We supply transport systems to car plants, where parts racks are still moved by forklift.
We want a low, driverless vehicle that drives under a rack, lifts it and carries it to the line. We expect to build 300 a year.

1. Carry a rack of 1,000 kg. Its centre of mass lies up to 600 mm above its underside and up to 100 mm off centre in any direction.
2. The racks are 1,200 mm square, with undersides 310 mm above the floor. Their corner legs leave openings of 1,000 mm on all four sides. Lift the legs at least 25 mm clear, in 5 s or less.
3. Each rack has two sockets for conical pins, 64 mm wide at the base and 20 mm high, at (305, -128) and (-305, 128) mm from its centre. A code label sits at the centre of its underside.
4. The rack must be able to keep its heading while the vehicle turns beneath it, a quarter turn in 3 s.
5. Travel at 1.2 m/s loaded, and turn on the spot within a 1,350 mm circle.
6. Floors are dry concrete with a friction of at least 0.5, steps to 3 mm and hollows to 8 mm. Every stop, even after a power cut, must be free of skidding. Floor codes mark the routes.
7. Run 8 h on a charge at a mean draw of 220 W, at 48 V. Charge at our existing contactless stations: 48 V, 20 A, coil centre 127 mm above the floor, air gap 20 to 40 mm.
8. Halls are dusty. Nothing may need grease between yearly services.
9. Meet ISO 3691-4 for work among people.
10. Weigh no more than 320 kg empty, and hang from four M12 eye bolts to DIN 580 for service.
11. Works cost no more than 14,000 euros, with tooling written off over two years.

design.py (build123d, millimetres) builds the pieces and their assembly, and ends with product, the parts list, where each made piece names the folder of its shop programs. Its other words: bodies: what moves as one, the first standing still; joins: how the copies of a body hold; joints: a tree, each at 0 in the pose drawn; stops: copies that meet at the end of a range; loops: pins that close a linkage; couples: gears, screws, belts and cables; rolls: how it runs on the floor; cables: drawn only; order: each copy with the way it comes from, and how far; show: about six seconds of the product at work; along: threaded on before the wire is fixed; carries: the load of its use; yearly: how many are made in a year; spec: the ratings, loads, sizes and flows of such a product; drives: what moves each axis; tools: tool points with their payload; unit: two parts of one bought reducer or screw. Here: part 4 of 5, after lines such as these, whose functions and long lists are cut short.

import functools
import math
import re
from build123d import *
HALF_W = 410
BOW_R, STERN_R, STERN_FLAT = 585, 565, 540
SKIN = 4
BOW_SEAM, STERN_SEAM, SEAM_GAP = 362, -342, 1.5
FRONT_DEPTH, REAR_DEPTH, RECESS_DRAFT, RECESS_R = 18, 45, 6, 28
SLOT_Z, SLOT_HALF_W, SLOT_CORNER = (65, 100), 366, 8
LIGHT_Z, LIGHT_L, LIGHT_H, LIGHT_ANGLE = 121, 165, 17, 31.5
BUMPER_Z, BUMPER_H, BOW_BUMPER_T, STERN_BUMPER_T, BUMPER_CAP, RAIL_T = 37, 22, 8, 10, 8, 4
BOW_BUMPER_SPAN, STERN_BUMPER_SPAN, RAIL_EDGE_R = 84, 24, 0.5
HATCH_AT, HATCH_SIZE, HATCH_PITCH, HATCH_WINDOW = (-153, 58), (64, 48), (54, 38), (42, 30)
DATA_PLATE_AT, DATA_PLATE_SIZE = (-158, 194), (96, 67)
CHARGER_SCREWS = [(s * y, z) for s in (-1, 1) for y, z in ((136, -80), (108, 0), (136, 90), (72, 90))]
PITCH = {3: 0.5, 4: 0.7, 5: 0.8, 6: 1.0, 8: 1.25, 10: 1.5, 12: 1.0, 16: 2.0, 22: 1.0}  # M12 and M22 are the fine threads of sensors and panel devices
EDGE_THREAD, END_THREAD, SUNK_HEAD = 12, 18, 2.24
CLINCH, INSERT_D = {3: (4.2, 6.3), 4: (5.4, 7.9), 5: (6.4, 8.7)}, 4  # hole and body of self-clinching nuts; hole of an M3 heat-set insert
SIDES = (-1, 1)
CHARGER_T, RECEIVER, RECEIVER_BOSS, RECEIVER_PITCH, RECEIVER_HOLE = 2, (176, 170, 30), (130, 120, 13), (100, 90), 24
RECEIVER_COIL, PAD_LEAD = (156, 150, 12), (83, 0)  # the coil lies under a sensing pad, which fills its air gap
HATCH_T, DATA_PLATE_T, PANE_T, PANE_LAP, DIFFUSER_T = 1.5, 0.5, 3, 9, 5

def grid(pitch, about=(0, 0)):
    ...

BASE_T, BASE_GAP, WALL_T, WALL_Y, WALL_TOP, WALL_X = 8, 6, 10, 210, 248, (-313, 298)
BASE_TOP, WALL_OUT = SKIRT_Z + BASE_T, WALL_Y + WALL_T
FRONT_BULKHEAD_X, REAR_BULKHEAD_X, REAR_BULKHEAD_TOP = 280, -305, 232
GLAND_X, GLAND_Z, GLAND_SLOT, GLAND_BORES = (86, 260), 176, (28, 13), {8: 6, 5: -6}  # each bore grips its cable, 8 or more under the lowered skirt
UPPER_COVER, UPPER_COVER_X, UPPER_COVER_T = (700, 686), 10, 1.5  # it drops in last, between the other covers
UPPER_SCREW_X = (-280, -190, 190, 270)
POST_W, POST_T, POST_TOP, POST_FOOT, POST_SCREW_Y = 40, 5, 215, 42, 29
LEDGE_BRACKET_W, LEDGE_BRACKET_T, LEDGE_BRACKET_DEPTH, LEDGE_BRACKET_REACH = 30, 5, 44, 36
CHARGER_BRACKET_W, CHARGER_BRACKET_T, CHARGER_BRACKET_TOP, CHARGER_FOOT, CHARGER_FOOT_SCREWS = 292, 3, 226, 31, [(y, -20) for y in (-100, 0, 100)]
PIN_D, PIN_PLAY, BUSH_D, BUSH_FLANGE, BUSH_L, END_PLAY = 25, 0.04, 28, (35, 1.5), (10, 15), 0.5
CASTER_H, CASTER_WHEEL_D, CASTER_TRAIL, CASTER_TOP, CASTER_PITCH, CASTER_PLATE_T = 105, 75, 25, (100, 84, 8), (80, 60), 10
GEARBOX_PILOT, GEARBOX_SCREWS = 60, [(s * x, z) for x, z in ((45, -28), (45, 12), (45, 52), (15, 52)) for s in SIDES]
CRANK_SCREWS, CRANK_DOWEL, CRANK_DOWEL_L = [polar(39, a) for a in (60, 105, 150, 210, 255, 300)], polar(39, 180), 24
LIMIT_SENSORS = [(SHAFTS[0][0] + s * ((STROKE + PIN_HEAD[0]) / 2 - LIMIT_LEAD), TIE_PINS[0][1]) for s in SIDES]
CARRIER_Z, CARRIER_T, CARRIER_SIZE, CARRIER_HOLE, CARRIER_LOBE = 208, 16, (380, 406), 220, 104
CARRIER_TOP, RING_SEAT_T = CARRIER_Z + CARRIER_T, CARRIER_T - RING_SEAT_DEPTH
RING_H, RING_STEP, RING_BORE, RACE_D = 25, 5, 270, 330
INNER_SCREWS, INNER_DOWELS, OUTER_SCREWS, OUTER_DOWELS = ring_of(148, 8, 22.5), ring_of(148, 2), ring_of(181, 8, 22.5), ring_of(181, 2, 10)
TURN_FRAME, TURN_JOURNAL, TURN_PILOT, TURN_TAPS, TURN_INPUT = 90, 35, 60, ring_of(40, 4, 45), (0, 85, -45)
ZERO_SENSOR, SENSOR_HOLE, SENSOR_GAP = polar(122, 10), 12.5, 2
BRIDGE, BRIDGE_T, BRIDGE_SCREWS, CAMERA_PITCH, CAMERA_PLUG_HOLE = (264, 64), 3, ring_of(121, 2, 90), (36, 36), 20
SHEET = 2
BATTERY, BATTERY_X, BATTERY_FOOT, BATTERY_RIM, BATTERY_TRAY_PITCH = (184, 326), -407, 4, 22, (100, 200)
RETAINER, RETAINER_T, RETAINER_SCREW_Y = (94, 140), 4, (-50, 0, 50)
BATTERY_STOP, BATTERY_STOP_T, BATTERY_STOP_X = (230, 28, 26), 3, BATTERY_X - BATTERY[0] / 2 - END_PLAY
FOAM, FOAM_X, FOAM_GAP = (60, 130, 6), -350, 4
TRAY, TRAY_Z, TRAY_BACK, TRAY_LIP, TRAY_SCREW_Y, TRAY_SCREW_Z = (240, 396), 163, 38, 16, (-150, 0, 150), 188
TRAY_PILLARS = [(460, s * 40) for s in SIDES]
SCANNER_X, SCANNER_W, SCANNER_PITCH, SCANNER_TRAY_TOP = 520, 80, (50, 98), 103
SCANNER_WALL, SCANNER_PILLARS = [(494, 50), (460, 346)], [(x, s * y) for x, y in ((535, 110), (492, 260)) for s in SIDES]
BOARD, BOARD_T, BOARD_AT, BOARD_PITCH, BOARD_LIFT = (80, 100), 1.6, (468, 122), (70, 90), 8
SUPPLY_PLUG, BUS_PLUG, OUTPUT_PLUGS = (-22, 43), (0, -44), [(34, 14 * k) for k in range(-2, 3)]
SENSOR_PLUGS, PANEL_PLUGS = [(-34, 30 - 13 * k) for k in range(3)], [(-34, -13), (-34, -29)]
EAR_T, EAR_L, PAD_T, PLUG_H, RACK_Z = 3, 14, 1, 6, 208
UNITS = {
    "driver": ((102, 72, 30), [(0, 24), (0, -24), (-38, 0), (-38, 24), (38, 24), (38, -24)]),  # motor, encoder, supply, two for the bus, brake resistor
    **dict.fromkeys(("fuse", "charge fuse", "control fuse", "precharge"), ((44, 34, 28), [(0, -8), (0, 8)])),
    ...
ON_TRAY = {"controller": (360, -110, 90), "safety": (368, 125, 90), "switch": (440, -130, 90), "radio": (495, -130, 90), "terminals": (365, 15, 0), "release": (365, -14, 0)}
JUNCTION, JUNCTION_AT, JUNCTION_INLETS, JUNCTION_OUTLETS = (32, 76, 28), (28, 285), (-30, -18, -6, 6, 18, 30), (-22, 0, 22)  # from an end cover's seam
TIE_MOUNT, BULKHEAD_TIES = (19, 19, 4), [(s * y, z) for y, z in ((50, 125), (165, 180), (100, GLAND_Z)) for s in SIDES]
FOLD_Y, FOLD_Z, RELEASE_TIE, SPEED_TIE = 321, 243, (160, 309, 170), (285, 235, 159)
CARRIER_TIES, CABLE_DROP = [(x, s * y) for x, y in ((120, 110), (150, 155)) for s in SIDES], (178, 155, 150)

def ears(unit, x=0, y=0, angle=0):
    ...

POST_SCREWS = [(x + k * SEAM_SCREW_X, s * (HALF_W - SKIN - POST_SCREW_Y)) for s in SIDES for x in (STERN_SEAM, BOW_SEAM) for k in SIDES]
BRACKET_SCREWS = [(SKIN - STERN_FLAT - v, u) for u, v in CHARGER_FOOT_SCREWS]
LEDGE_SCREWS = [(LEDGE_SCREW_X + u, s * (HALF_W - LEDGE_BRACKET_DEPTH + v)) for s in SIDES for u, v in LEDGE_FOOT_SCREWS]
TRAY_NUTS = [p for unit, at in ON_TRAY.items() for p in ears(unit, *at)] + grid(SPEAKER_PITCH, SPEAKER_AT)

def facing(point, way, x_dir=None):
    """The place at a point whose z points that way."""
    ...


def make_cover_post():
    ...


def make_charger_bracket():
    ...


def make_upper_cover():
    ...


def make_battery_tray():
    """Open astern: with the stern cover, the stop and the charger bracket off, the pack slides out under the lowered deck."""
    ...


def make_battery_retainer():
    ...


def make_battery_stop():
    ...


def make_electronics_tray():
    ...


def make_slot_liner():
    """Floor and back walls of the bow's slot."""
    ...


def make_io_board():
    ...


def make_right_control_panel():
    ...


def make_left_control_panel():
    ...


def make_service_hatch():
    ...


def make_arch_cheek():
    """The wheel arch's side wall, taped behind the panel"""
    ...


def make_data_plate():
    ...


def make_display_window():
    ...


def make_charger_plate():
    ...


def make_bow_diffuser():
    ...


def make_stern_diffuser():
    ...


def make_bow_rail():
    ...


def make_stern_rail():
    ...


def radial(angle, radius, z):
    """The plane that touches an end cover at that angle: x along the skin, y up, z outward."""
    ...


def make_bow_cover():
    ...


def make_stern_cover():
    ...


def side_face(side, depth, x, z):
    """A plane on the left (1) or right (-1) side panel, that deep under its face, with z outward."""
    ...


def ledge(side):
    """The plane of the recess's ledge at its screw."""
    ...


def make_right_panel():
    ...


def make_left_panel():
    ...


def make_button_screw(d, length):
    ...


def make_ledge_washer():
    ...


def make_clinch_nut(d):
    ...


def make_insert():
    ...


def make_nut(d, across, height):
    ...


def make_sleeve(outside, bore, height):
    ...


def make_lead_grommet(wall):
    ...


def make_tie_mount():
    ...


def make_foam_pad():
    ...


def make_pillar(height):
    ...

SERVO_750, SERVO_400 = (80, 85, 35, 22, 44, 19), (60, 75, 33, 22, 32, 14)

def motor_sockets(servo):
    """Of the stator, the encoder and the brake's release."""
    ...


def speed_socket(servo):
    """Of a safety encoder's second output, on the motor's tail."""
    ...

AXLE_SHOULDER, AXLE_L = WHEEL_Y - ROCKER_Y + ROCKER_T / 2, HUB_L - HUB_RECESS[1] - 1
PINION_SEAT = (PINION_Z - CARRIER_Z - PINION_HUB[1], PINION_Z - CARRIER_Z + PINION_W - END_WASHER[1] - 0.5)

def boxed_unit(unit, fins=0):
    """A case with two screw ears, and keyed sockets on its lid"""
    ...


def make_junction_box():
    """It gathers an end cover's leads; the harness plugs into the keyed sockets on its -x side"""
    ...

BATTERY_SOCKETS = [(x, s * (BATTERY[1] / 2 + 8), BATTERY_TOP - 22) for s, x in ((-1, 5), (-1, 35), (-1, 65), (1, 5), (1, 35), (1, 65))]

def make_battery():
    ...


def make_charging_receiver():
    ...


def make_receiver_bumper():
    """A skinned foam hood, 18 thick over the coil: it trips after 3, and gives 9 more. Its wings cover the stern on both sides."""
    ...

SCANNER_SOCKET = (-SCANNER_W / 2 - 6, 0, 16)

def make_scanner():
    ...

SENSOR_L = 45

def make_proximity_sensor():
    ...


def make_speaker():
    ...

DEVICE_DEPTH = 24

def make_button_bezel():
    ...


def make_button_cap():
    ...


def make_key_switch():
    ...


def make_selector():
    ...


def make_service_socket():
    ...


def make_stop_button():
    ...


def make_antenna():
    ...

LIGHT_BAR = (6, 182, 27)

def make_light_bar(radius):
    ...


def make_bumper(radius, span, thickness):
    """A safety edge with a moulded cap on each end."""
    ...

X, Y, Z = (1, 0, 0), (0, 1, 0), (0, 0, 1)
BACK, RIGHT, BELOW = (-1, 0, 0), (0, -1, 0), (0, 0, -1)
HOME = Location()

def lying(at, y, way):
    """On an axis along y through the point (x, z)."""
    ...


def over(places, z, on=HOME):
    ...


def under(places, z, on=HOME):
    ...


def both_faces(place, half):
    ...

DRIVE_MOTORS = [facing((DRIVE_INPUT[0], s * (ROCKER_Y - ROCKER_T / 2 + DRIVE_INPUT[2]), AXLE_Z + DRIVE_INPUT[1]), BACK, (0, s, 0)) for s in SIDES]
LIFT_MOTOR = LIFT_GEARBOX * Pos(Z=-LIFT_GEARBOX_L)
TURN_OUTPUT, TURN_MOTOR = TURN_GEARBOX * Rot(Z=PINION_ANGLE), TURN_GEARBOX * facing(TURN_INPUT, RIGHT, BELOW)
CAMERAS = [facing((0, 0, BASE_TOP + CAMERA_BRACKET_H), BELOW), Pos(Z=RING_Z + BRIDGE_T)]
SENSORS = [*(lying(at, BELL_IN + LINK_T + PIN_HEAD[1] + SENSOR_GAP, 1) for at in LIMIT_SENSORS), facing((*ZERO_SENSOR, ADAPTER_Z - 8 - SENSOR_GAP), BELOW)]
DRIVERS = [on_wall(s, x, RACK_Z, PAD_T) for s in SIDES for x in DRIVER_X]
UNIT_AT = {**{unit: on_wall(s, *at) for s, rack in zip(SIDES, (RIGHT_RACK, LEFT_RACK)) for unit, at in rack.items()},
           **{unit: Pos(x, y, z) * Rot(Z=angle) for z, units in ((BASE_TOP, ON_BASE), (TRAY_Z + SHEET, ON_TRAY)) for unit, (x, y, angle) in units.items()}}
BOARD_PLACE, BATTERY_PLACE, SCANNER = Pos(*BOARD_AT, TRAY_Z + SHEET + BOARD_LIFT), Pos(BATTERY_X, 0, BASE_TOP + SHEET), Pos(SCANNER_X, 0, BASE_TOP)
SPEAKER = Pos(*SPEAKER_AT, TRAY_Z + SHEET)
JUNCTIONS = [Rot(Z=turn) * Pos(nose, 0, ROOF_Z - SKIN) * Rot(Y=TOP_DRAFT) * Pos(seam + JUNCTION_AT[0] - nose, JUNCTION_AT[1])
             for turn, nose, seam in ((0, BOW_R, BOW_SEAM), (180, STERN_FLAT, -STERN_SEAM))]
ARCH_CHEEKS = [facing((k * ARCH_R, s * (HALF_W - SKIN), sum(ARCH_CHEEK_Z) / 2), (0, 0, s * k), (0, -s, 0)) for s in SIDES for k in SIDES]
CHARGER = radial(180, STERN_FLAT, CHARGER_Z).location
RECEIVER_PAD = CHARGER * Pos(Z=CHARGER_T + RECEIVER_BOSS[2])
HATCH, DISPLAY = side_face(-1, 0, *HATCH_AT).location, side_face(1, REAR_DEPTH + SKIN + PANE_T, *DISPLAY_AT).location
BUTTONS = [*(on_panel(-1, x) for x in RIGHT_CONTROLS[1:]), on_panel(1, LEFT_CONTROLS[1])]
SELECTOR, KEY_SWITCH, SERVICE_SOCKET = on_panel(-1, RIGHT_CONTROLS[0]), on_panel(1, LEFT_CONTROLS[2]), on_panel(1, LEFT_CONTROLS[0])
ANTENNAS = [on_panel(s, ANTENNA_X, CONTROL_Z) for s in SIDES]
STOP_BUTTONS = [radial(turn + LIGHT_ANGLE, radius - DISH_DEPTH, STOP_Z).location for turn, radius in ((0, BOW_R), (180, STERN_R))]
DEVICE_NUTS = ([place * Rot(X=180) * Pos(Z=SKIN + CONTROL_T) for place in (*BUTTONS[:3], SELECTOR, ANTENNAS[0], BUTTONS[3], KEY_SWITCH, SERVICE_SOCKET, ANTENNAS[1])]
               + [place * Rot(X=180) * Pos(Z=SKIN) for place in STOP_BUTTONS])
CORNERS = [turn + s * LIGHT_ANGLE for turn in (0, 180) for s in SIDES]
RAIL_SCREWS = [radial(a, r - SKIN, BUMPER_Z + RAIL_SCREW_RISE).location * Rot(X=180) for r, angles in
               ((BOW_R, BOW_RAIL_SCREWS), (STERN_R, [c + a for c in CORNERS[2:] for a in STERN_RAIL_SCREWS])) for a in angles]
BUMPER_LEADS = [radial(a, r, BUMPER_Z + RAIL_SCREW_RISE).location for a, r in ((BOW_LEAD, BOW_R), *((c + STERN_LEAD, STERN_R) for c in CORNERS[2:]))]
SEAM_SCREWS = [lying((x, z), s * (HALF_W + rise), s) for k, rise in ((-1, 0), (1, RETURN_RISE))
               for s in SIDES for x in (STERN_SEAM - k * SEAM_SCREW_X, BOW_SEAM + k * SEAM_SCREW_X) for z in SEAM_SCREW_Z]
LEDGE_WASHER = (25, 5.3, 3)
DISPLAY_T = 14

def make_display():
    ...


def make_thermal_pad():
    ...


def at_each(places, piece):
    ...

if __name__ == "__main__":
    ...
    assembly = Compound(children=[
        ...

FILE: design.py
        *at_each([facing((FRONT_BULKHEAD_X, y, z), BACK) for y, z in BULKHEAD_TIES] + under(CARRIER_TIES, CARRIER_Z), make_tie_mount()),  # Cable tie mount

        *at_each(SENSORS, make_proximity_sensor()),  # Proximity sensor
        *at_each([lying(at, WALL_OUT, 1) for at in LIMIT_SENSORS] + both_faces(Pos(*ZERO_SENSOR, CARRIER_Z + RING_SEAT_T / 2), RING_SEAT_T / 2), make_nut(12, 18, 6)),  # Sensor nut
        *at_each([place * Pos(Z=-PAD_T) for place in DRIVERS], make_thermal_pad()),  # Thermal pad
        *at_each(DRIVERS, boxed_unit("driver", 7)),  # Servo driver
        *at_each([p for place in DRIVERS for p in over(ears("driver"), EAR_T, place)], make_button_screw(4, 10)),  # Driver screw
        UNIT_AT["fuse"] * boxed_unit("fuse"),  # Main fuse-1
        UNIT_AT["charge fuse"] * boxed_unit("charge fuse"),  # Charge fuse-1
        UNIT_AT["control fuse"] * boxed_unit("control fuse"),  # Control fuse-1
        UNIT_AT["precharge"] * boxed_unit("precharge"),  # Precharge relay-1
        *at_each([UNIT_AT["right resistor"], UNIT_AT["left resistor"]], boxed_unit("right resistor", 9)),  # Brake resistor
        UNIT_AT["release"] * boxed_unit("release"),  # Release relay-1
        UNIT_AT["contactor"] * boxed_unit("contactor"),  # Contactor-1
        UNIT_AT["busbar"] * boxed_unit("busbar"),  # Distribution block-1
        UNIT_AT["converter"] * boxed_unit("converter", 13),  # Converter-1
        UNIT_AT["imu"] * boxed_unit("imu"),  # Inertial unit-1
        UNIT_AT["controller"] * boxed_unit("controller", 18),  # Main controller-1
        UNIT_AT["safety"] * boxed_unit("safety"),  # Safety controller-1
        UNIT_AT["switch"] * boxed_unit("switch"),  # Network hub-1
        UNIT_AT["radio"] * boxed_unit("radio"),  # Radio-1
        UNIT_AT["terminals"] * boxed_unit("terminals"),  # Terminal block-1
        *at_each([p for unit, place in UNIT_AT.items() if unit not in ON_TRAY for p in over(ears(unit), EAR_T, place)], make_button_screw(4, 10)),  # Unit screw
        SPEAKER * make_speaker(),  # Speaker-1
        *at_each(over(TRAY_NUTS, TRAY_Z + SHEET + EAR_T), make_button_screw(4, 8)),  # Tray unit screw
        *at_each(under(TRAY_NUTS, TRAY_Z), make_clinch_nut(4)),  # Tray nut
        BOARD_PLACE * make_io_board(),  # IO board-1
        *at_each(over(grid(BOARD_PITCH), -BOARD_LIFT - SHEET, BOARD_PLACE), make_sleeve(CLINCH[3][0], 3, BOARD_LIFT + SHEET)),  # Board standoff
        *at_each(over(grid(BOARD_PITCH), BOARD_T, BOARD_PLACE), make_button_screw(3, 6)),  # Board screw
        Pos(Z=TRAY_Z) * make_electronics_tray(),  # Electronics tray-1
        *at_each(over(TRAY_PILLARS, BASE_TOP), make_pillar(TRAY_Z - BASE_TOP)),  # Tray pillar
        *at_each([facing((FRONT_BULKHEAD_X + WALL_T + SHEET, y, TRAY_SCREW_Z), X) for y in TRAY_SCREW_Y] + over(TRAY_PILLARS, TRAY_Z + SHEET), make_button_screw(5, 10)),  # Tray screw
        SCANNER * make_scanner(),  # Safety scanner-1
        *at_each(over(grid(SCANNER_PITCH), EAR_T, SCANNER), make_button_screw(4, 10)),  # Scanner screw
        Pos(Z=SLOT_Z[0] - SHEET) * make_slot_liner(),  # Slot liner-1
        *at_each(over(SCANNER_PILLARS, BASE_TOP), make_pillar(SLOT_Z[0] - SHEET - BASE_TOP)),  # Liner pillar
        *at_each(over(SCANNER_PILLARS, SLOT_Z[0]), make_button_screw(5, 10)),  # Liner screw
        Pos(BATTERY_X, 0, BASE_TOP) * make_battery_tray(),  # Battery tray-1
        BATTERY_PLACE * make_battery(),  # Battery-1
        Pos(BATTERY_STOP_X, 0, BASE_TOP + CHARGER_BRACKET_T) * Rot(Z=-90) * make_battery_stop(),  # Battery stop-1
        Pos(REAR_BULKHEAD_X + WALL_T / 2, 0, REAR_BULKHEAD_TOP) * make_battery_retainer(),  # Battery retainer-1
        Pos(FOAM_X, 0, REAR_BULKHEAD_TOP) * make_foam_pad(),  # Foam pad-1
        *at_each(over(grid(BATTERY_TRAY_PITCH), 0, BATTERY_PLACE), make_button_screw(5, 10)),  # Pan screw
        *at_each(over([(REAR_BULKHEAD_X + WALL_T / 2, y) for y in RETAINER_SCREW_Y], REAR_BULKHEAD_TOP + RETAINER_T), make_button_screw(5, 12)),  # Retainer screw

        Pos(Z=WALL_TOP) * make_upper_cover(),  # Upper cover-1
        *at_each(over([(x, s * (WALL_Y + WALL_T / 2)) for x in UPPER_SCREW_X for s in SIDES], WALL_TOP + UPPER_COVER_T), make_button_screw(5, 10)),  # Upper screw
        *at_each([Pos(x, s * (HALF_W - SKIN), BASE_TOP) * Rot(Z=90 - 90 * s) for s in SIDES for x in (STERN_SEAM, BOW_SEAM)], make_cover_post()),  # Cover post
        Pos(SKIN - STERN_FLAT, 0, BASE_TOP) * Rot(Z=90) * make_charger_bracket(),  # Charger bracket-1
        *at_each(over(POST_SCREWS, BASE_TOP + POST_T) + over(BRACKET_SCREWS, BASE_TOP + CHARGER_BRACKET_T + BATTERY_STOP_T), make_button_screw(6, 12)),  # Post screw
        *at_each(over(LEDGE_SCREWS, BASE_TOP + LEDGE_BRACKET_T), make_button_screw(6, 12)),  # Post screw
        *at_each(under(CHARGER_SCREWS, -SKIN - CHARGER_BRACKET_T, CHARGER), make_clinch_nut(5)),  # Charger nut
        HOME * make_bow_cover(),  # Bow cover-1
        Rot(Z=180) * make_stern_cover(),  # Stern cover-1
        HOME * make_right_panel(),  # Right panel-1
        HOME * make_left_panel(),  # Left panel-1
        *at_each(ARCH_CHEEKS, make_arch_cheek()),  # Arch cheek
        *at_each(JUNCTIONS, make_junction_box()),  # Junction box
        *at_each(SEAM_SCREWS, make_button_screw(5, 10)),  # Seam screw
        *at_each([ledge(s).location for s in SIDES], make_ledge_washer()),  # Ledge washer
        *at_each([ledge(s).offset(LEDGE_WASHER[2]).location for s in SIDES], make_button_screw(5, 12)),  # Ledge screw
        side_face(-1, FRONT_DEPTH, 0, 0).location * make_right_control_panel(),  # Right control panel-1
        side_face(1, FRONT_DEPTH, 0, 0).location * make_left_control_panel(),  # Left control panel-1
        *at_each(BUTTONS, make_button_bezel()),  # Push button
        *at_each([BUTTONS[0], BUTTONS[3]], make_button_cap()),  # Blue cap
        BUTTONS[1] * make_button_cap(),  # Red cap-1
        BUTTONS[2] * make_button_cap(),  # Green cap-1
        SELECTOR * make_selector(),  # Selector switch-1
        KEY_SWITCH * make_key_switch(),  # Key switch-1
        SERVICE_SOCKET * make_service_socket(),  # Service socket-1
        *at_each(ANTENNAS, make_antenna()),  # Antenna
        *at_each(STOP_BUTTONS, make_stop_button()),  # Emergency stop button
        *at_each(DEVICE_NUTS, make_nut(22, 26, 4)),  # Device nut
        HATCH * make_service_hatch(),  # Service hatch-1
        *at_each(over(grid(HATCH_PITCH), HATCH_T, HATCH), make_button_screw(3, 6)),  # Hatch screw
        *at_each(over(grid(HATCH_PITCH), 0, HATCH), make_insert()),  # Hatch insert
        side_face(-1, REAR_DEPTH, *DATA_PLATE_AT).location * make_data_plate(),  # Data plate-1
        DISPLAY * make_display_window(),  # Display window-1
        DISPLAY * make_display(),  # Display-1
        *at_each([Pos(Z=LIGHT_Z) * Rot(Z=a) for a in CORNERS[:2]], make_bow_diffuser()),  # Bow diffuser
        *at_each([Pos(Z=LIGHT_Z) * Rot(Z=a) for a in CORNERS[2:]], make_stern_diffuser()),  # Stern diffuser
        *at_each([Pos(Z=LIGHT_Z) * Rot(Z=a) for a in CORNERS[:2]], make_light_bar(BOW_R)),  # Bow light
        *at_each([Pos(Z=LIGHT_Z) * Rot(Z=a) for a in CORNERS[2:]], make_light_bar(STERN_R)),  # Stern light
        Pos(Z=BUMPER_Z) * make_bow_rail(),  # Bow rail-1
        Pos(Z=BUMPER_Z) * make_bumper(BOW_R, BOW_BUMPER_SPAN, BOW_BUMPER_T),  # Bow bumper-1
        *at_each([Pos(Z=BUMPER_Z) * Rot(Z=a) for a in CORNERS[2:]], make_stern_rail()),  # Stern rail
        *at_each([Pos(Z=BUMPER_Z) * Rot(Z=a) for a in CORNERS[2:]], make_bumper(STERN_R, STERN_BUMPER_SPAN, STERN_BUMPER_T)),  # Stern bumper
        *at_each(RAIL_SCREWS, make_button_screw(4, 10)),  # Rail screw
        *at_each(BUMPER_LEADS, make_lead_grommet(SKIN + RAIL_T)),  # Lead grommet
        CHARGER * make_charger_plate(),  # Charger plate-1
        CHARGER * Pos(Z=CHARGER_T) * make_charging_receiver(),  # Charging receiver-1
        RECEIVER_PAD * make_receiver_bumper(),  # Receiver bumper-1
        CHARGER * Pos(*PAD_LEAD, CHARGER_T / 2) * make_lead_grommet(CHARGER_T),  # Plate grommet-1
        *at_each(under(grid(RECEIVER_PITCH), 0, CHARGER), make_button_screw(5, 10)),  # Receiver screw
        *at_each(over(CHARGER_SCREWS, CHARGER_T, CHARGER), make_button_screw(5, 16)),  # Charger screw
    ])


# Harness

def port(place, at=(0, 0, 0), way=Z, body="frame"):
    """Where a cable plugs in or is tied: its body, the point, and the way that the cable leaves."""
    start = place * facing(at, way)
    return body, start.position, Plane(start).z_dir


def sockets(unit, place=None):
    (_, _, height), places = UNITS[unit]
    return [port(place or UNIT_AT[unit], (x, y, height + PLUG_H)) for x, y in places]


def laid(d, start, end, way):
    """Points from port to port, with bends of four diameters. Each word of the way is a straight run to those coordinates; a bare letter takes the far port's."""
    bend = 4 * d
    corners, last = [start[1], start[1] + start[2] * bend], end[1] + end[2] * bend
    for word in way.split():
        goal = dict(re.findall(r"([xyz])([-.\d]*)", word))
        corners.append(Vector([float(goal[axis] or far) if axis in goal else here for axis, here, far in zip("xyz", corners[-1], last)]))
    corners.append(end[1])
    points = [start[1:]]
    for a, b, c in zip(corners, corners[1:], corners[2:]):
        into, out = (b - a).normalized(), (c - b).normalized()
        if into.dot(out) < 0.999:
            points += [(b - into * bend, into), (b + out * bend, out)]
    points.append((end[1], -end[2]))
    return [station(start[0], *p) for p, after in zip(points, points[1:] + [None]) if not after or (after[0] - p[0]).length > 0.5]


def station(body, point, way):
    return [body, [round(v, 2) for v in point], [round(v, 3) for v in way]]


def lead(d, start, end, way, colour="black", before=()):
    """before: points ahead of the start; from those on the carrier a free loop hangs to it."""
    return {"d": d, "finish": f"{colour} rubber", "through": [*before, *laid(d, start, end, way)]}


def free_loop(d, start, end, colour, tied=()):
    """tied: how far before its end the cable is tied to the shelf."""
    return {"d": d, "finish": f"{colour} rubber", "through": [station(*start), *(station(end[0], end[1] + end[2] * far, -end[2]) for far in (*tied, 0))]}


def bumper_lead(k, end, way):
    """Straight through its grommet, then laid."""
    bumper, inside = (port(BUMPER_LEADS[k], (0, 0, z), BELOW) for z in (RAIL_T + 3, -SKIN - 1))
    return lead(3, inside, end, way, "yellow", [station(*bumper)])


def behind(place, aside=0):
    return port(place, (aside, 0, -DEVICE_DEPTH), BELOW)


def panel_lead(d, start, end, way, colour="black"):
    """Its fold lets a side panel come off far enough to unplug the device."""
    return lead(d, start, end, f"z{FOLD_Z} y{math.copysign(FOLD_Y, start[1].Y)} {way}", colour)


def release_lead(side, servo, end, way):
    """A free loop from the rocker to the shelf, then laid."""
    return lead(3, port(HOME, (RELEASE_TIE[0], side * RELEASE_TIE[1], RELEASE_TIE[2]), (0, -side, 0)), end, way, "grey", [station(*servo[2])])


def speed_lead(side, body, end, way):
    """A free loop from a wheel's safety encoder to a tie under the shelf, then laid."""
    socket = port(DRIVE_MOTORS[side > 0], speed_socket(SERVO_750), BELOW, body)
    return lead(4, port(HOME, (SPEED_TIE[0], side * SPEED_TIE[1], SPEED_TIE[2]), X), end, way, "yellow", [station(*socket)])


def motor(place, servo, body):
    return [port(place, at, X, body) for at in motor_sockets(servo)]


def tie(d, k):
    return port(HOME, (FRONT_BULKHEAD_X - TIE_MOUNT[2] - d / 2 - 0.5, *BULKHEAD_TIES[k]))


def gland(k, d):
    """The word of a way that lines a cable up with its bore in a wall's rear or front clamping grommet."""
    return f"x{GLAND_X[k] + GLAND_BORES[d]}z{GLAND_Z}"


def drop(side):
    """Where a cable hangs from the carrier."""
    return port(HOME, (CABLE_DROP[0], side * CABLE_DROP[1], CABLE_DROP[2]))


(FUSE, CHARGE_FUSE, CONTROL_FUSE, PRECHARGE, RIGHT_RESISTOR, LEFT_RESISTOR, RELEASE,
 CONTACTOR, BUSBAR, CONVERTER, CONTROLLER, SAFETY, HUB, RADIO, TERMINALS, IMU) = (sockets(unit) for unit in list(UNITS)[1:])
BOW_INLETS, STERN_INLETS = ([port(place, (JUNCTION[0] / 2, y, -JUNCTION[2] / 2), X) for y in JUNCTION_INLETS] for place in JUNCTIONS)
BOW_PLUGS, STERN_PLUGS = ([port(place, (-JUNCTION[0] / 2 - PLUG_H, y, -JUNCTION[2] / 2), BACK) for y in JUNCTION_OUTLETS] for place in JUNCTIONS)
TURN_DRIVER, RIGHT_DRIVER, LIFT_DRIVER, LEFT_DRIVER = (sockets("driver", place) for place in DRIVERS)
RIGHT_SERVO, LEFT_SERVO = motor(DRIVE_MOTORS[0], SERVO_750, "right rocker"), motor(DRIVE_MOTORS[1], SERVO_750, "left rocker")
LIFT_SERVO, TURN_SERVO = motor(LIFT_MOTOR, SERVO_750, "frame"), motor(TURN_MOTOR, SERVO_400, "carrier")
PACK = [port(BATTERY_PLACE, at, (0, math.copysign(1, at[1]), 0)) for at in BATTERY_SOCKETS]
IO_SUPPLY, IO_BUS, *IO_INPUTS = (port(BOARD_PLACE, (*at, BOARD_T)) for at in (SUPPLY_PLUG, BUS_PLUG, *SENSOR_PLUGS, *PANEL_PLUGS))
IO_OUTPUTS = [port(BOARD_PLACE, (*at, BOARD_T)) for at in OUTPUT_PLUGS]
LIGHTS = [port(radial(a, r - SKIN - LIGHT_BAR[0], LIGHT_Z).location, way=BELOW) for a, r in zip(CORNERS, (BOW_R, BOW_R, STERN_R, STERN_R))]
PROXIMITY = [port(place, (0, 0, SENSOR_L), Z, body) for place, body in zip(SENSORS, ("frame", "frame", "carrier"))]

# Rails; each is fused beside the battery
#   48 V drives: battery, 80 A fuse, contactor, distribution block; 16 mm2, then a 30 A fuse and 2 x 4 mm2 to each driver (20 A, 60 A peak).
#     Travel and lift never run together: 40 A rated, 110 A for two seconds. The precharge relay bridges the contactor with 22 ohm (2.3 A)
#     for half a second before it closes. Each travel driver's chopper has a 1.5 ohm resistor, for 550 J a stop.
#   48 V charge: receiver, 25 A fuse, battery; 20 A, 2 x 4 mm2.
#   24 V controls: battery, 7.5 A fuse, converter (10 A), terminal block; main and safety controllers, hub, radio, I/O board and drivers' logic, 4 A in all.
#   5 V logic: made on the I/O board, 0.5 A. The key switch is a dry contact on the battery's 5 V wake input.
# Each of the four motors has its own driver, one 8 mm cable for phases and brake, and one 5 mm cable for the encoder.
# Stop buttons, bumpers, scanner and selector are two-channel inputs of the safety controller. It reads each wheel's speed and direction from the
#   safety encoder's second output, by a 4 mm cable that passes no driver. At each stop the motors brake first; at rest, on overspeed or if the ramp
#   is missed, it sets safe torque off and cuts the brakes' supply (stop category 1). Stop buttons and bumpers then drop the contactor too.
#   While the deck turns a rack on the standing robot, the drive motors stay on and hold the wheels, since the brakes alone would slip.
#   Astern there is no scanner: the robot backs only to dock or to take a run at a step, held to 0.03 m/s and to 150 N over its rolling resistance.
#   With 50 ms to react it stops in 2.1 mm, or 2.7 on the brakes alone; after they trip, the stern edges give 4 and the receiver's bumper 9.
#   A rack overhangs them all by 15 or more, so with one aboard only speed and thrust protect people astern.
# Brake release: the release relay's only supply is a two-channel output of the safety controller (1 A for both brakes), which reads its contacts back.
#   It is on only while the selector is held, torque is off, no stop button or bumper is pressed and both wheels run under 0.3 m/s.
#   On a flat battery the service socket feeds the terminal block, so that the same chain works.
# Cameras hang on the hub, with power over Ethernet; inertial unit and display on the main controller; proximity sensors, buttons,
#   lights and speaker on the I/O board. There is no fan: the drivers pass their heat to the frame.
CABLES = [
    # 48 V
    lead(8, PACK[2], FUSE[0], "y xz", "red"),
    lead(8, FUSE[1], CONTACTOR[0], "y xz", "red"),
    lead(8, CONTACTOR[1], BUSBAR[0], "x", "red"),
    lead(8, PACK[1], BUSBAR[1], "y-318 xz"),
    lead(3, PRECHARGE[0], CONTACTOR[3], "y xz", "red"),
    lead(7, BUSBAR[2], TURN_DRIVER[2], "y xz"),
    lead(7, BUSBAR[3], RIGHT_DRIVER[2], "y-310 xz"),
    lead(7, BUSBAR[4], LIFT_DRIVER[2], "x-225z173 x-280z156 y x-225z173 x-100 x-40z x"),
    lead(7, BUSBAR[5], LEFT_DRIVER[2], "y-293 x-225z175 x-280z144 y293 x-225z175 x-60 x0y298z x95 x153y293 x"),
    lead(4, RIGHT_DRIVER[5], RIGHT_RESISTOR[0], "y xz130"),
    lead(4, LEFT_DRIVER[5], LEFT_RESISTOR[0], "x170z196 x235 y xz140"),
    lead(7, PACK[5], CHARGE_FUSE[1], "y xz"),
    lead(7, port(CHARGER, (0, 0, CHARGER_T - 4), BELOW), CHARGE_FUSE[0], "z195 y60 z120 y130 y205z x-400y x"),
    lead(5, PACK[4], CONTROL_FUSE[1], "y xz"),
    lead(5, CONTROL_FUSE[0], CONVERTER[1], "y xz"),
    panel_lead(4, behind(KEY_SWITCH), PACK[3], "z190 y274 x-210 x-250y296 x y220z"),
    # Motors with their brakes, and encoders
    free_loop(8, RIGHT_SERVO[0], RIGHT_DRIVER[0], "orange"),
    free_loop(5, RIGHT_SERVO[1], RIGHT_DRIVER[1], "green", [48]),
    free_loop(8, LEFT_SERVO[0], LEFT_DRIVER[0], "orange"),
    free_loop(5, LEFT_SERVO[1], LEFT_DRIVER[1], "green", [48]),
    lead(8, LIFT_SERVO[0], LIFT_DRIVER[0], f"{gland(0, 8)} y x66z240 xz", "orange"),
    lead(5, LIFT_SERVO[1], LIFT_DRIVER[1], f"y112z{GLAND_Z} {gland(0, 5)} y xz", "green"),
    lead(8, tie(8, 0), TURN_DRIVER[0], f"z{GLAND_Z} y-116 {gland(1, 8)}y-180 y x190z172.5 x70 xz", "orange", [station(*TURN_SERVO[0])]),
    lead(5, tie(5, 1), TURN_DRIVER[1], f"z165 y10 x264.5y-30 y-128 {gland(1, 5)}y-184 y x205z171 x50 xz", "green", [station(*TURN_SERVO[1])]),
    # 24 V
    lead(5, CONVERTER[0], TERMINALS[0], "y302 x366z218 y x"),
    lead(3, TERMINALS[1], CONTROLLER[5], "z xy"),
    lead(3, TERMINALS[2], SAFETY[4], "z xy"),
    lead(3, TERMINALS[3], HUB[5], "xy"),
    lead(3, TERMINALS[4], RADIO[3], "xy"),
    lead(3, TERMINALS[5], IO_SUPPLY, "x436y50 xy"),
    panel_lead(3, behind(SERVICE_SOCKET, 4), TERMINALS[6], "z174 y294 x320 x394z178 y200 z240 y60 xy"),
    # Safe speed
    speed_lead(-1, "right rocker", SAFETY[14], "x z240 y"),
    speed_lead(1, "left rocker", SAFETY[7], "x z y"),
    # Brake release
    panel_lead(3, behind(SELECTOR), SAFETY[2], "z174 y-297 x y-222 z243 y", "yellow"),
    lead(3, SAFETY[12], RELEASE[3], "xy", "yellow"),
    lead(3, SAFETY[13], RELEASE[2], "z228 xy", "yellow"),
    release_lead(-1, RIGHT_SERVO, RELEASE[1], "x y-222 z226 y"),
    release_lead(1, LEFT_SERVO, RELEASE[0], "x342 y222 z238 y60 y20z226 xy"),
    # Inside the end covers
    lead(4, behind(STOP_BUTTONS[0]), BOW_INLETS[1], "yz", "yellow"),
    bumper_lead(0, BOW_INLETS[5], "z200 yz"),
    lead(3, LIGHTS[0], BOW_INLETS[0], "z247 y x440z", "grey"),
    lead(3, LIGHTS[1], BOW_INLETS[4], "x456y316 z200 yz", "grey"),
    lead(4, behind(STOP_BUTTONS[1]), STERN_INLETS[2], "yz", "yellow"),
    bumper_lead(1, STERN_INLETS[0], "z247 y-200 yz"),
    bumper_lead(2, STERN_INLETS[5], "z70 x-418y-355 z200 yz"),
    lead(3, LIGHTS[2], STERN_INLETS[3], "z247 y x-425z", "grey"),
    lead(3, LIGHTS[3], STERN_INLETS[4], "z168 x-440y z", "grey"),
    lead(3, port(RECEIVER_PAD, (*PAD_LEAD, 0), BELOW), STERN_INLETS[1], "x-512 z215 y-175 x-445y-245 yz", "yellow"),
    # From the end covers' plugs, each with a service loop of 250
    lead(4, BOW_PLUGS[0], SAFETY[3], "x244 z206 x y220 yz", "yellow"),
    lead(3, BOW_PLUGS[1], IO_OUTPUTS[4], "x244 z204 x400 xy200 y", "grey"),
    lead(3, BOW_PLUGS[2], IO_OUTPUTS[1], "x244 z204 x390 x528y200 y x", "grey"),
    lead(4, STERN_PLUGS[0], SAFETY[9], "x-270y-332 x-200 z206 x-325 z172 x-240 x-190y-268 x200 x240z169.5 x z238 y", "yellow"),
    lead(3, STERN_PLUGS[1], IO_OUTPUTS[3], "x-280y-340 x-200 z206 x-325 z170 x-230 x-170y-260 x301 y-190 x297y-150 y52 x422 y100z196 y x", "grey"),
    lead(3, STERN_PLUGS[2], IO_OUTPUTS[2], "x-290y-348 x-200 z206 x-325 z170 x-225 x-165y-264 x304 y-190 x300y-150 y48 x424 yz x", "grey"),
    # Scanner, contactor and precharge coils
    lead(4, port(SCANNER, SCANNER_SOCKET, BACK), SAFETY[1], "z158 x538 z230 xy", "yellow"),
    lead(3, CONTACTOR[2], SAFETY[10], "y-298 x304 y z x", "yellow"),
    lead(3, PRECHARGE[1], SAFETY[5], "y-296 x-200z243 x y", "yellow"),
    # CAN with safe torque off and the drivers' 24 V, and RS-485
    lead(4, CONTROLLER[2], SAFETY[0], "xy", "purple"),
    lead(4, SAFETY[8], RIGHT_DRIVER[4], "z y x", "purple"),
    lead(4, RIGHT_DRIVER[3], TURN_DRIVER[4], "x", "purple"),
    lead(4, TURN_DRIVER[3], PACK[0], "z174 x z", "purple"),
    lead(4, SAFETY[11], LEFT_DRIVER[3], "z y x", "purple"),
    lead(4, LEFT_DRIVER[4], LIFT_DRIVER[3], "x", "purple"),
    lead(4, IMU[0], CONTROLLER[4], "x276 z188 yz x", "purple"),
    lead(3, IO_BUS, CONTROLLER[1], "z xy", "purple"),
    # Ethernet, display and antennas
    lead(4, CONTROLLER[0], HUB[0], "xy", "blue"),
    lead(4, HUB[1], RADIO[1], "xy", "blue"),
    lead(4, port(CAMERAS[0], (0, 0, -PLUG_H), BELOW), HUB[2], "x42 z36 y-68 x276 z229 x320 xy", "blue"),
    lead(4, tie(4, 2), HUB[3], "z y x", "blue", laid(4, port(CAMERAS[1], (0, 0, -PLUG_H), BELOW, "carrier"), drop(-1), "z201.5 x120 y x")),
    panel_lead(4, behind(SERVICE_SOCKET, -4), HUB[4], "z173 y284 x y220 y180z y", "blue"),
    lead(4, port(DISPLAY, (0, 25, -DISPLAY_T), BELOW), CONTROLLER[3], f"z243 x-160 z179 x-110y300 x200 {gland(1, 5)} y150 x273.5y115 y40 x275y4 z x y", "blue"),
    panel_lead(3, behind(ANTENNAS[0]), RADIO[0], "z186 y-288 x304z xy"),
    panel_lead(3, behind(ANTENNAS[1]), RADIO[2], "z186 y288 x314z221.5 y100 x296y60z216 y x"),
    # I/O board
    lead(3, PROXIMITY[0], IO_INPUTS[0], "z170 x308 y188 xz y", "grey"),
    lead(3, PROXIMITY[1], IO_INPUTS[1], "z145 x-232y270 z173 x400 xy200z196 y", "grey"),
    lead(3, tie(3, 3), IO_INPUTS[2], "z212 y x", "grey", laid(3, PROXIMITY[2], drop(1), "y46 y80z202 y x")),
    *[lead(3, behind(a), behind(b), "x", "grey") for a, b in zip(BUTTONS, BUTTONS[1:3])],
    panel_lead(4, behind(BUTTONS[2], 4), IO_INPUTS[3], "z194 y-280 x308 y56 x400 x434z216 y", "grey"),
    panel_lead(3, behind(BUTTONS[3]), IO_INPUTS[4], "z173 y276 x408 y240 z212 x428y190 y150 y125z190 xy", "grey"),
    lead(3, port(SPEAKER, (0, 25, 12), Y), IO_OUTPUTS[0], "y68 z204 xy", "grey"),
]


# The product

def each(name, *numbers):
    return [f"{name}-{k}" for k in numbers]


def run(name, first, last):
    return each(name, *range(first, last + 1))


def lot(name, k, size):
    """The k-th lot of that many copies."""
    return run(name, size * (k - 1) + 1, size * k)


def made(material, finish, *names):
    return {name: {"folder": name.lower().replace(" ", "_"), "material": material, "finish": finish} for name in names}


def standard(code, *names, finish="zinc steel"):
    return {name: {"bought": code, "finish": finish} for name in names}


def bought(what, material, finish, grams, threads=(), **more):
    return {"bought": what, "material": material, "finish": finish, "grams": grams, **({"threads": list(threads)} if threads else {}), **more}


def threads(d, places, z0, z1, male=False):
    return [{"male": male, "d": d, "pitch": PITCH[d], "from": [x, y, z0], "to": [x, y, z1]} for x, y in places]


def servo_pieces(name, unit, grams):
    return {f"{name} {piece}": bought(unit, material, finish, g) for (piece, material, finish), g in
            zip((("stator", "steel", "black paint"), ("rotor", "steel", "steel"), ("brake", "steel", "dark grey paint"), ("encoder", "PBT-GF30", "black plastic")), grams)}


def put(names, way=Z, travel=50):
    return {"put": [names] if isinstance(names, str) else names, "from": list(way), "travel": travel}


def group(name, *steps):
    return {"group": name, "steps": list(steps)}


def hinge(name, on, at, axis, span=None, **more):
    return {"name": name, "type": "hinge", "on": on, "moves": name, "at": list(at), "axis": list(axis), **({"range": span} if span else {}), **more}


def spot(at, y):
    return [at[0], y, at[1]]


def outward(place):
    return Plane(place).z_dir


AXIS = [(0, 0)]
LOCKED = " self-locking, with nylon patch"  # DIN 267-28
BLUE, DECK_GREY, FRAME_GREY = "#14306e paint", "#b4b5b4 paint", "dark grey paint"
DRIVE_UNIT = "hypoid gearbox 16:1 with servo motor 48 V 750 W 3000 rpm 2.39 N m, brake 1.0 N m and safety encoder PL d with a second, sin/cos output"
LIFT_UNIT = "cycloidal reducer 400:1 with servo motor 48 V 750 W 3000 rpm 2.39 N m, brake 3.2 N m and encoder"
TURN_UNIT = "right-angle planetary reducer 70:1, size 90, taper roller output for 5.5 kN radial, with servo motor 48 V 400 W 3000 rpm 1.27 N m, brake 1.5 N m and encoder"
CASTER_UNIT = "twin-wheel swivel castor 75 x 28 mm, polyurethane, 4 kN, top plate tapped M8"
SLEWING_UNIT = "four-point ball slewing bearing 270 x 402 x 30, sealed, hardened outer gear module 3, 132 teeth"
BUTTON_UNIT = "push button 22 mm 24 V"
BUSH_NAMES = [f"flanged PTFE-lined plain bush 25 x 28 x {length + BUSH_FLANGE[1]:g}" for length in BUSH_L]
DEVICE_THREAD = threads(22, AXIS, 0, -16, True)
HANDS = ((1, "right", -1), (2, "left", 1))
QUARTERS = [(2 * i + k, end, hand, i, s) for i, end in enumerate(("rear", "front")) for k, hand, s in HANDS]
CASTER_HOSTS = ("right rocker", "left rocker", "caster beam", "caster beam")
SWINGING = ("right rocker", "left rocker", "caster beam")

PIECES = {
    **made("structural steel S355", FRAME_GREY, "Base plate"),
    **made("mild steel S235", FRAME_GREY, "Side wall", "Front bulkhead", "Rear bulkhead", "Rib", "Gearmotor seat", "Harness shelf"),
    **made("mild steel S235", "zinc steel", "Charger bracket", "Camera bridge", "Battery retainer", "Battery stop", "Bow rail", "Stern rail"),
    **made("structural steel S355", "black paint", "Rocker", "Rocker plate", "Caster beam", "Beam plate", "Pivot boss", "Bell crank", "Drive lever", "Torque tube"),
    **made("structural steel S355", "zinc steel", "Pivot seat", "Lift link", "Tie rod", "Connecting rod", "Carrier lug", "Carrier", "Cover post", "Ledge bracket"),
    **made("steel DC01", "zinc steel", "Camera bracket", "Battery tray", "Electronics tray", "Guide shim"),
    **made("steel DC01", "black paint", "Wheel guard", "Upper cover", "Lift skirt"),
    **made("steel DC01", BLUE, "Slot liner"),
    **made("case-hardening steel 16MnCr5", "steel", "Pivot pin", "Link pin", "Rod pin", "Pinion"),
    **made("alloy steel 42CrMo4", "steel", "Stub shaft", "Crank", "Guide post"),
    **made("alloy steel 42CrMo4", "chrome", "Locating cone"),
    **made("steel C45", "zinc steel", "Wheel hub", "Wheel core"),
    **made("steel C45", "blackened steel", "End cap", "Hoist nut"),
    **made("aluminium 6061-T6", "aluminium", "Ring adapter", "Guide block"),
    **made("aluminium 6061-T6", DECK_GREY, "Deck"),
    **made("aluminium 5052-H32", "black paint", "Right control panel", "Left control panel", "Charger plate"),
    **made("aluminium 5052-H32", "aluminium", "Data plate"),
    **made("aluminium 5052-H32", BLUE, "Service hatch"),
    **made("aluminium 6063-T6", BLUE, "Arch cheek"),
    **made("ABS", BLUE, "Bow cover", "Stern cover", "Right panel", "Left panel"),

    **made("acrylic", "#b9bec6 plastic", "Bow diffuser", "Stern diffuser"),
    **made("acrylic", "#1c1d20 plastic", "Display window"),
    **made("acrylic", "#4c4e50 plastic", "Deck window"),
    **made("TPU", "#a8282c plastic", "Tread"),
    **made("rubber NBR", "black rubber", "Stop pad"),
    **made("FR4", "green plastic", "IO board"),
    **standard("ISO4762 M8x20" + LOCKED, "Seat screw", "Caster screw", "Crank screw", "Adapter screw"),
    **standard("ISO4762 M8x12" + LOCKED, "Zero flag screw"),
    **standard("ISO4762 M8x25" + LOCKED, "Guide screw"),
    **standard("ISO4762 M8x30" + LOCKED, "Slewing screw"),
    **standard("ISO4762 M8x35" + LOCKED, "Gearbox screw"),
    **standard("ISO4762 M10x25" + LOCKED, "Foot screw"),
    **standard("ISO4762 M6x40" + LOCKED, "Wheel screw"),
    **standard("ISO4762 M6x25" + LOCKED, "Lug screw"),
    **standard("ISO4762 M5x16" + LOCKED, "Deck screw", "Rod pin screw", finish="blackened steel"),
    **standard("ISO10642 M8x20" + LOCKED, "End screw"),
    **standard("ISO10642 M6x25" + LOCKED, "Turn screw", "Guide post screw"),
    **standard("ISO10642 M5x16" + LOCKED, "Stub screw"),
    **standard("ISO7380 M6x12" + LOCKED, "Post screw"),
    **standard("ISO7380 M5x10" + LOCKED, "Camera mount screw", "Tray screw", "Liner screw", "Pan screw", "Upper screw", "Receiver screw"),
    **standard("ISO7380 M5x10" + LOCKED, "Seam screw", finish="blackened steel"),
    **standard("ISO7380 M5x12" + LOCKED, "Retainer screw", "Ledge screw"),
    **standard("ISO7380 M5x16" + LOCKED, "Charger screw"),  # like the rail screws, long enough for a nose that forms 7 thick
    **standard("ISO7380 M4x10" + LOCKED, "Camera screw", "Driver screw", "Unit screw", "Scanner screw", "Rail screw"),
    **standard("ISO7380 M4x8" + LOCKED, "Tray unit screw", "Skirt screw"),
    **standard("ISO7380 M3x6" + LOCKED, "Board screw", "Hatch screw"),
    **standard("ISO4026 M6x10" + LOCKED, "Blanking screw"),
    **standard("INSERT M3x4", "Hatch insert", finish="brass"),
    **standard("CLINCH M4", "Tray nut"),
    **standard("CLINCH M5", "Charger nut"),
    **standard("STANDOFF M3x10", "Board standoff"),
    **standard("ISO4035 M12x1", "Sensor nut"),
    **standard("ISO2338 8x24", "Crank dowel", "Carrier dowel", "Adapter dowel", finish="steel"),
    **standard("ISO2338 8x28", "Foot dowel", finish="steel"),
    **standard("ISO2338 8x16", "Seat dowel", "Lever dowel", finish="steel"),
    "Shaft shim": bought("shim ring DIN 988 25 x 35 x 1, hardened", "spring steel", "steel", 4),
    "Pivot bush": bought(BUSH_NAMES[0], "bronze", "bronze", 14),
    **dict.fromkeys(("Shaft bush", "Link bush", "Guide bush"), bought(BUSH_NAMES[1], "bronze", "bronze", 19)),
    **dict.fromkeys(("Pivot circlip", "Link circlip"), bought("circlip DIN 471 25 x 1.2", "spring steel", "blackened steel", 2, flexible=True)),
    **dict.fromkeys(("Wheel key", "Pinion key"), bought("parallel key DIN 6885 A 8 x 7 x 28", "steel C45", "steel", 12)),
    **dict.fromkeys(("Spherical bearing inner", "Spherical bearing outer"), bought("spherical plain bearing GE 25 UK-2RS, PTFE-lined, sealed, maintenance-free", "bearing steel 100Cr6", "steel", 55)),
    "Caster top": bought(CASTER_UNIT, "steel", "zinc steel", 730, threads(8, grid(CASTER_PITCH), CASTER_H, CASTER_H - CASTER_TOP[2])),
    "Caster fork": bought(CASTER_UNIT, "steel", "zinc steel", 720),
    "Caster wheels": bought(CASTER_UNIT, "steel", "#a8282c plastic", 870),
    **servo_pieces("Drive", DRIVE_UNIT, (1700, 950, 650, 100)),
    **{f"{hand.title()} gearbox": bought(DRIVE_UNIT, "aluminium A356", "aluminium", 2900, threads(8, [(x, -s * y) for x, y in GEARBOX_SCREWS], 0, -18)) for _, hand, s in HANDS},
    "Drive output": bought(DRIVE_UNIT, "steel", "steel", 1350, threads(8, AXIS, AXLE_SHOULDER + AXLE_L, AXLE_SHOULDER + AXLE_L - END_THREAD)),
    "Taper roller bearing": bought(DRIVE_UNIT, "bearing steel 100Cr6", "steel", 120),
    "Lip seal": bought(DRIVE_UNIT, "rubber NBR", "black rubber", 10),
    **servo_pieces("Lift", LIFT_UNIT, (1700, 950, 650, 100)),
    "Lift gearbox": bought(LIFT_UNIT, "ductile iron", "#56657a paint", 7400),
    "Lift output": bought(LIFT_UNIT, "steel", "steel", 3900, threads(8, CRANK_SCREWS, 0, -16)),
    **servo_pieces("Turn", TURN_UNIT, (850, 500, 380, 70)),
    "Turn gearbox": bought(TURN_UNIT, "steel", "aluminium", 3300, threads(6, TURN_TAPS, 0, -14)),
    "Turn output": bought(TURN_UNIT, "steel", "steel", 930, threads(8, AXIS, PINION_SEAT[1], PINION_SEAT[1] - END_THREAD)),
    "Slewing inner ring": bought(SLEWING_UNIT, "alloy steel 42CrMo4", "steel", 5700),
    "Slewing gear ring": bought(SLEWING_UNIT, "alloy steel 42CrMo4", "steel", 6700, threads(8, OUTER_SCREWS, RING_H, 0)),
    "Slewing seal": bought(SLEWING_UNIT, "rubber NBR", "black rubber", 15),
    "Floor camera": bought("code-reading camera with lamps 24 V 4 W, Ethernet", "aluminium", "black paint", 150, threads(4, grid(CAMERA_PITCH), 0, 10)),
    "Rack camera": bought("code-reading camera with four-lamp ring 24 V 8 W, Ethernet", "aluminium", "black paint", 350, threads(4, grid(CAMERA_PITCH), 0, 10)),
    "Proximity sensor": bought("inductive proximity sensor M12 x 1, 24 V, PNP, flush, 4 mm", "brass", "chrome", 25, threads(12, AXIS, 0, SENSOR_L - 3, True)),
    "Thermal pad": bought("thermal pad 130 x 72 x 1", "silicone", "#8fa3b8 rubber", 20),
    "Servo driver": bought("servo driver 48 V 20 A, 60 A peak, with 24 V logic input, brake output, brake chopper, safe torque off and CANopen", "aluminium", "black paint", 350),
    "Main fuse": bought("fuse 80 A 58 V in a covered holder", "PBT-GF30 V0", "black plastic", 80),
    "Charge fuse": bought("fuse 25 A 58 V in a covered holder", "PBT-GF30 V0", "black plastic", 70),
    "Control fuse": bought("fuse 7.5 A 58 V in a covered holder", "PBT-GF30 V0", "black plastic", 70),
    "Precharge relay": bought("precharge relay 48 V 5 A with resistor 22 ohm, suppressed coil 24 V", "PBT-GF30 V0", "black plastic", 80),
    "Brake resistor": bought("aluminium-housed brake resistor 1.5 ohm, 2 kJ a pulse", "aluminium", "aluminium", 280),
    "Release relay": bought("brake release relay module 24 V 3 A, two force-guided relays in series, read-back contacts, with diodes", "PA6 V0", "grey plastic", 70),
    "Junction box": bought("passive junction box 24 V with three keyed plug sockets, self-adhesive", "PC-ABS V0", "grey plastic", 55),
    "Contactor": bought("DC contactor 48 V 150 A, suppressed coil 24 V, with mirror contact", "PBT-GF30 V0", "black plastic", 300),
    "Distribution block": bought("two-pole distribution terminal block 48 V 125 A, with four 30 A fuses", "PA6 V0", "grey plastic", 160),
    "Converter": bought("DC-DC converter 48 V to 24 V 240 W, fused", "aluminium", "aluminium", 520),
    "Inertial unit": bought("inertial measurement unit 24 V 1 W, CAN", "aluminium", "#d06a18 paint", 60),
    "Main controller": bought("fanless vehicle controller 24 V 20 W", "aluminium", "aluminium", 750),
    "Safety controller": bought("two-channel safety controller 24 V 4 W, with speed monitoring for two sin/cos encoders, and delayed outputs of 2 A", "PC-ABS V0", "#e0b818 plastic", 400),
    "Network hub": bought("industrial Ethernet hub 24 V 15 W, with power over Ethernet", "aluminium", "#2a4a78 paint", 180),
    "Radio": bought("industrial Wi-Fi client 24 V 5 W, two antenna ports", "aluminium", "grey paint", 150),
    "Terminal block": bought("fused two-pole terminal block 24 V 10 A, two supply inputs with diodes", "PA6 V0", "#d06a18 plastic", 70),
    "Speaker": bought("voice speaker 24 V 3 W, with its own amplifier and message", "ABS", "black plastic", 70),
    "Safety scanner": bought("safety laser scanner 24 V 6 W, field 180 degrees, with foot", "PC", "black plastic", 600),
    "Battery": bought("lithium iron phosphate battery 48 V 40 Ah with BMS protection, thermistor and 5 V wake input", "steel", "#27303a paint", 22000),
    "Charging receiver": bought("inductive charging receiver 48 V 20 A, air gap 20 to 40 mm", "PBT-GF30", "#232424 plastic", 1600, threads(5, grid(RECEIVER_PITCH), 0, 12)),
    "Receiver bumper": bought("safety bumper switch ISO 13856-3, 176 x 170 x 30, with two sensing wings 60 x 20 to a width of 372, metal-free face, self-adhesive", "foam", "#232424 plastic", 180),
    **{name: bought(f"hex spacer M5 x {h}, male-female", "steel", "zinc steel", round(0.67 * h), threads(5, AXIS, 0, -7, True) + threads(5, AXIS, h, h - 12))
       for name, h in (("Tray pillar", TRAY_Z - BASE_TOP), ("Liner pillar", SLOT_Z[0] - SHEET - BASE_TOP))},
    "Grommet": bought("open cable grommet for a 34 hole in a 10 wall", "rubber EPDM", "black rubber", 2),
    "Clamping grommet": bought("split strain-relief grommet for cables of 8 and 5 mm, for a 28 x 13 slot in a 10 wall", "rubber EPDM", "black rubber", 4),
    "Plate grommet": bought("cable grommet 3 mm for a 4.5 hole in a 2 wall", "rubber EPDM", "black rubber", 0.1),
    "Lead grommet": bought("cable grommet 3 mm for a 4.5 hole in an 8 wall", "rubber EPDM", "black rubber", 0.2),
    "Slot grommet": bought("grommet strip for a 10 wall, 630 long", "rubber EPDM", "black rubber", 13),
    "Cable tie mount": bought("cable tie mount 19 x 19, self-adhesive", "PA6", "white plastic", 1),
    "Buffer": bought("rubber washer 26 x 36 x 4, self-adhesive", "rubber NBR", "black rubber", 3),
    "Foam pad": bought("EPDM foam pad 60 x 130 x 6, self-adhesive", "foam", "black rubber", 7),
    "Ledge washer": bought("square nylon washer 5.3 x 25 x 3", "PA6", "black plastic", 2),
    "Push button": bought(BUTTON_UNIT, "zinc", "dark grey paint", 35, DEVICE_THREAD),
    **{f"{name} cap": bought(BUTTON_UNIT, "PC", f"{colour} plastic", 3) for name, colour in (("Blue", "#26268c"), ("Red", "#961a2e"), ("Green", "#14604c"))},
    "Selector switch": bought("rotary selector switch 22 mm 24 V, momentary (hold to run), two NO contacts", "PA6", "black plastic", 35, DEVICE_THREAD),
    "Key switch": bought("key switch 22 mm 24 V, two positions", "zinc", "steel", 55, DEVICE_THREAD),
    "Service socket": bought("hybrid panel socket 22 mm, M12 Y-coded, Ethernet and 24 V, with screw cap", "zinc", "chrome", 50, DEVICE_THREAD),
    "Antenna": bought("Wi-Fi dome antenna 76 mm, through-hole", "ASA", "white plastic", 90, DEVICE_THREAD),
    "Emergency stop button": bought("emergency stop button 40 mm, two NC contacts 24 V", "PA6", "#c81e32 plastic", 45, DEVICE_THREAD),
    "Device nut": bought("panel nut M22 x 1", "brass", "chrome", 7, threads(22, AXIS, 0, 4)),
    "Display": bought("display module 6 inch 24 V 3 W", "glass", "black plastic", 170),
    **dict.fromkeys(("Bow light", "Stern light"), bought("bendable LED light bar 24 V 2 W, self-adhesive", "PC", "white plastic", 25)),
    "Bow bumper": bought("safety edge switch 20 x 8 x 865, self-adhesive", "rubber EPDM", "black rubber", 160),
    "Stern bumper": bought("safety edge switch 20 x 10 x 240, 1.5 to trip and 4 of overtravel, self-adhesive", "rubber EPDM", "black rubber", 52),
}


def drive_case(k, hand):
    return [f"{hand.title()} gearbox-1", *lot("Taper roller bearing", k, 2), *(f"{name}-{k}" for name in ("Lip seal", "Drive stator", "Drive brake", "Drive encoder"))]


def gearmotor(name, *more):
    return [f"{name} {piece}-1" for piece in ("gearbox", "stator", "brake", "encoder", *more)]


def capped(k):
    return [f"End cap-{k}", f"End screw-{k}"]


def pinned(*numbers):
    return each("Link pin", *numbers) + each("Link circlip", *numbers)


# The pivot pins float in their seats between two circlips; they are counted with the seats
BODIES = {"frame": ["Base plate-1"]}
for k, hand, s in HANDS:
    BODIES[f"{hand} rocker"] = [*(f"{name}-{k}" for name in ("Rocker", "Pivot boss", "Rocker plate", "Caster top", "Wheel guard")), *lot("Pivot bush", k, 2), *lot("Caster screw", k, 4),
                                *drive_case(k, hand), *lot("Gearbox screw", k, 8)]
    BODIES[f"{hand} wheel"] = [*(f"{name}-{k}" for name in ("Drive output", "Wheel key", "Wheel hub", "Wheel core", "Tread")), *lot("Wheel screw", k, 5), *capped(k)]
    BODIES[f"{hand} rotor"] = [f"Drive rotor-{k}"]
    BODIES[f"{hand} tie rod"] = [f"Tie rod-{k}", *each("Link bush", k + 4, k + 6)]
for k, end, hand, i, s in QUARTERS:
    BODIES[f"{end} {hand} swivel"], BODIES[f"{end} {hand} caster"] = [f"Caster fork-{k}"], [f"Caster wheels-{k}"]
    BODIES[f"{end} {hand} link"] = [f"Lift link-{k}", *each("Link bush", k, k + 8)]
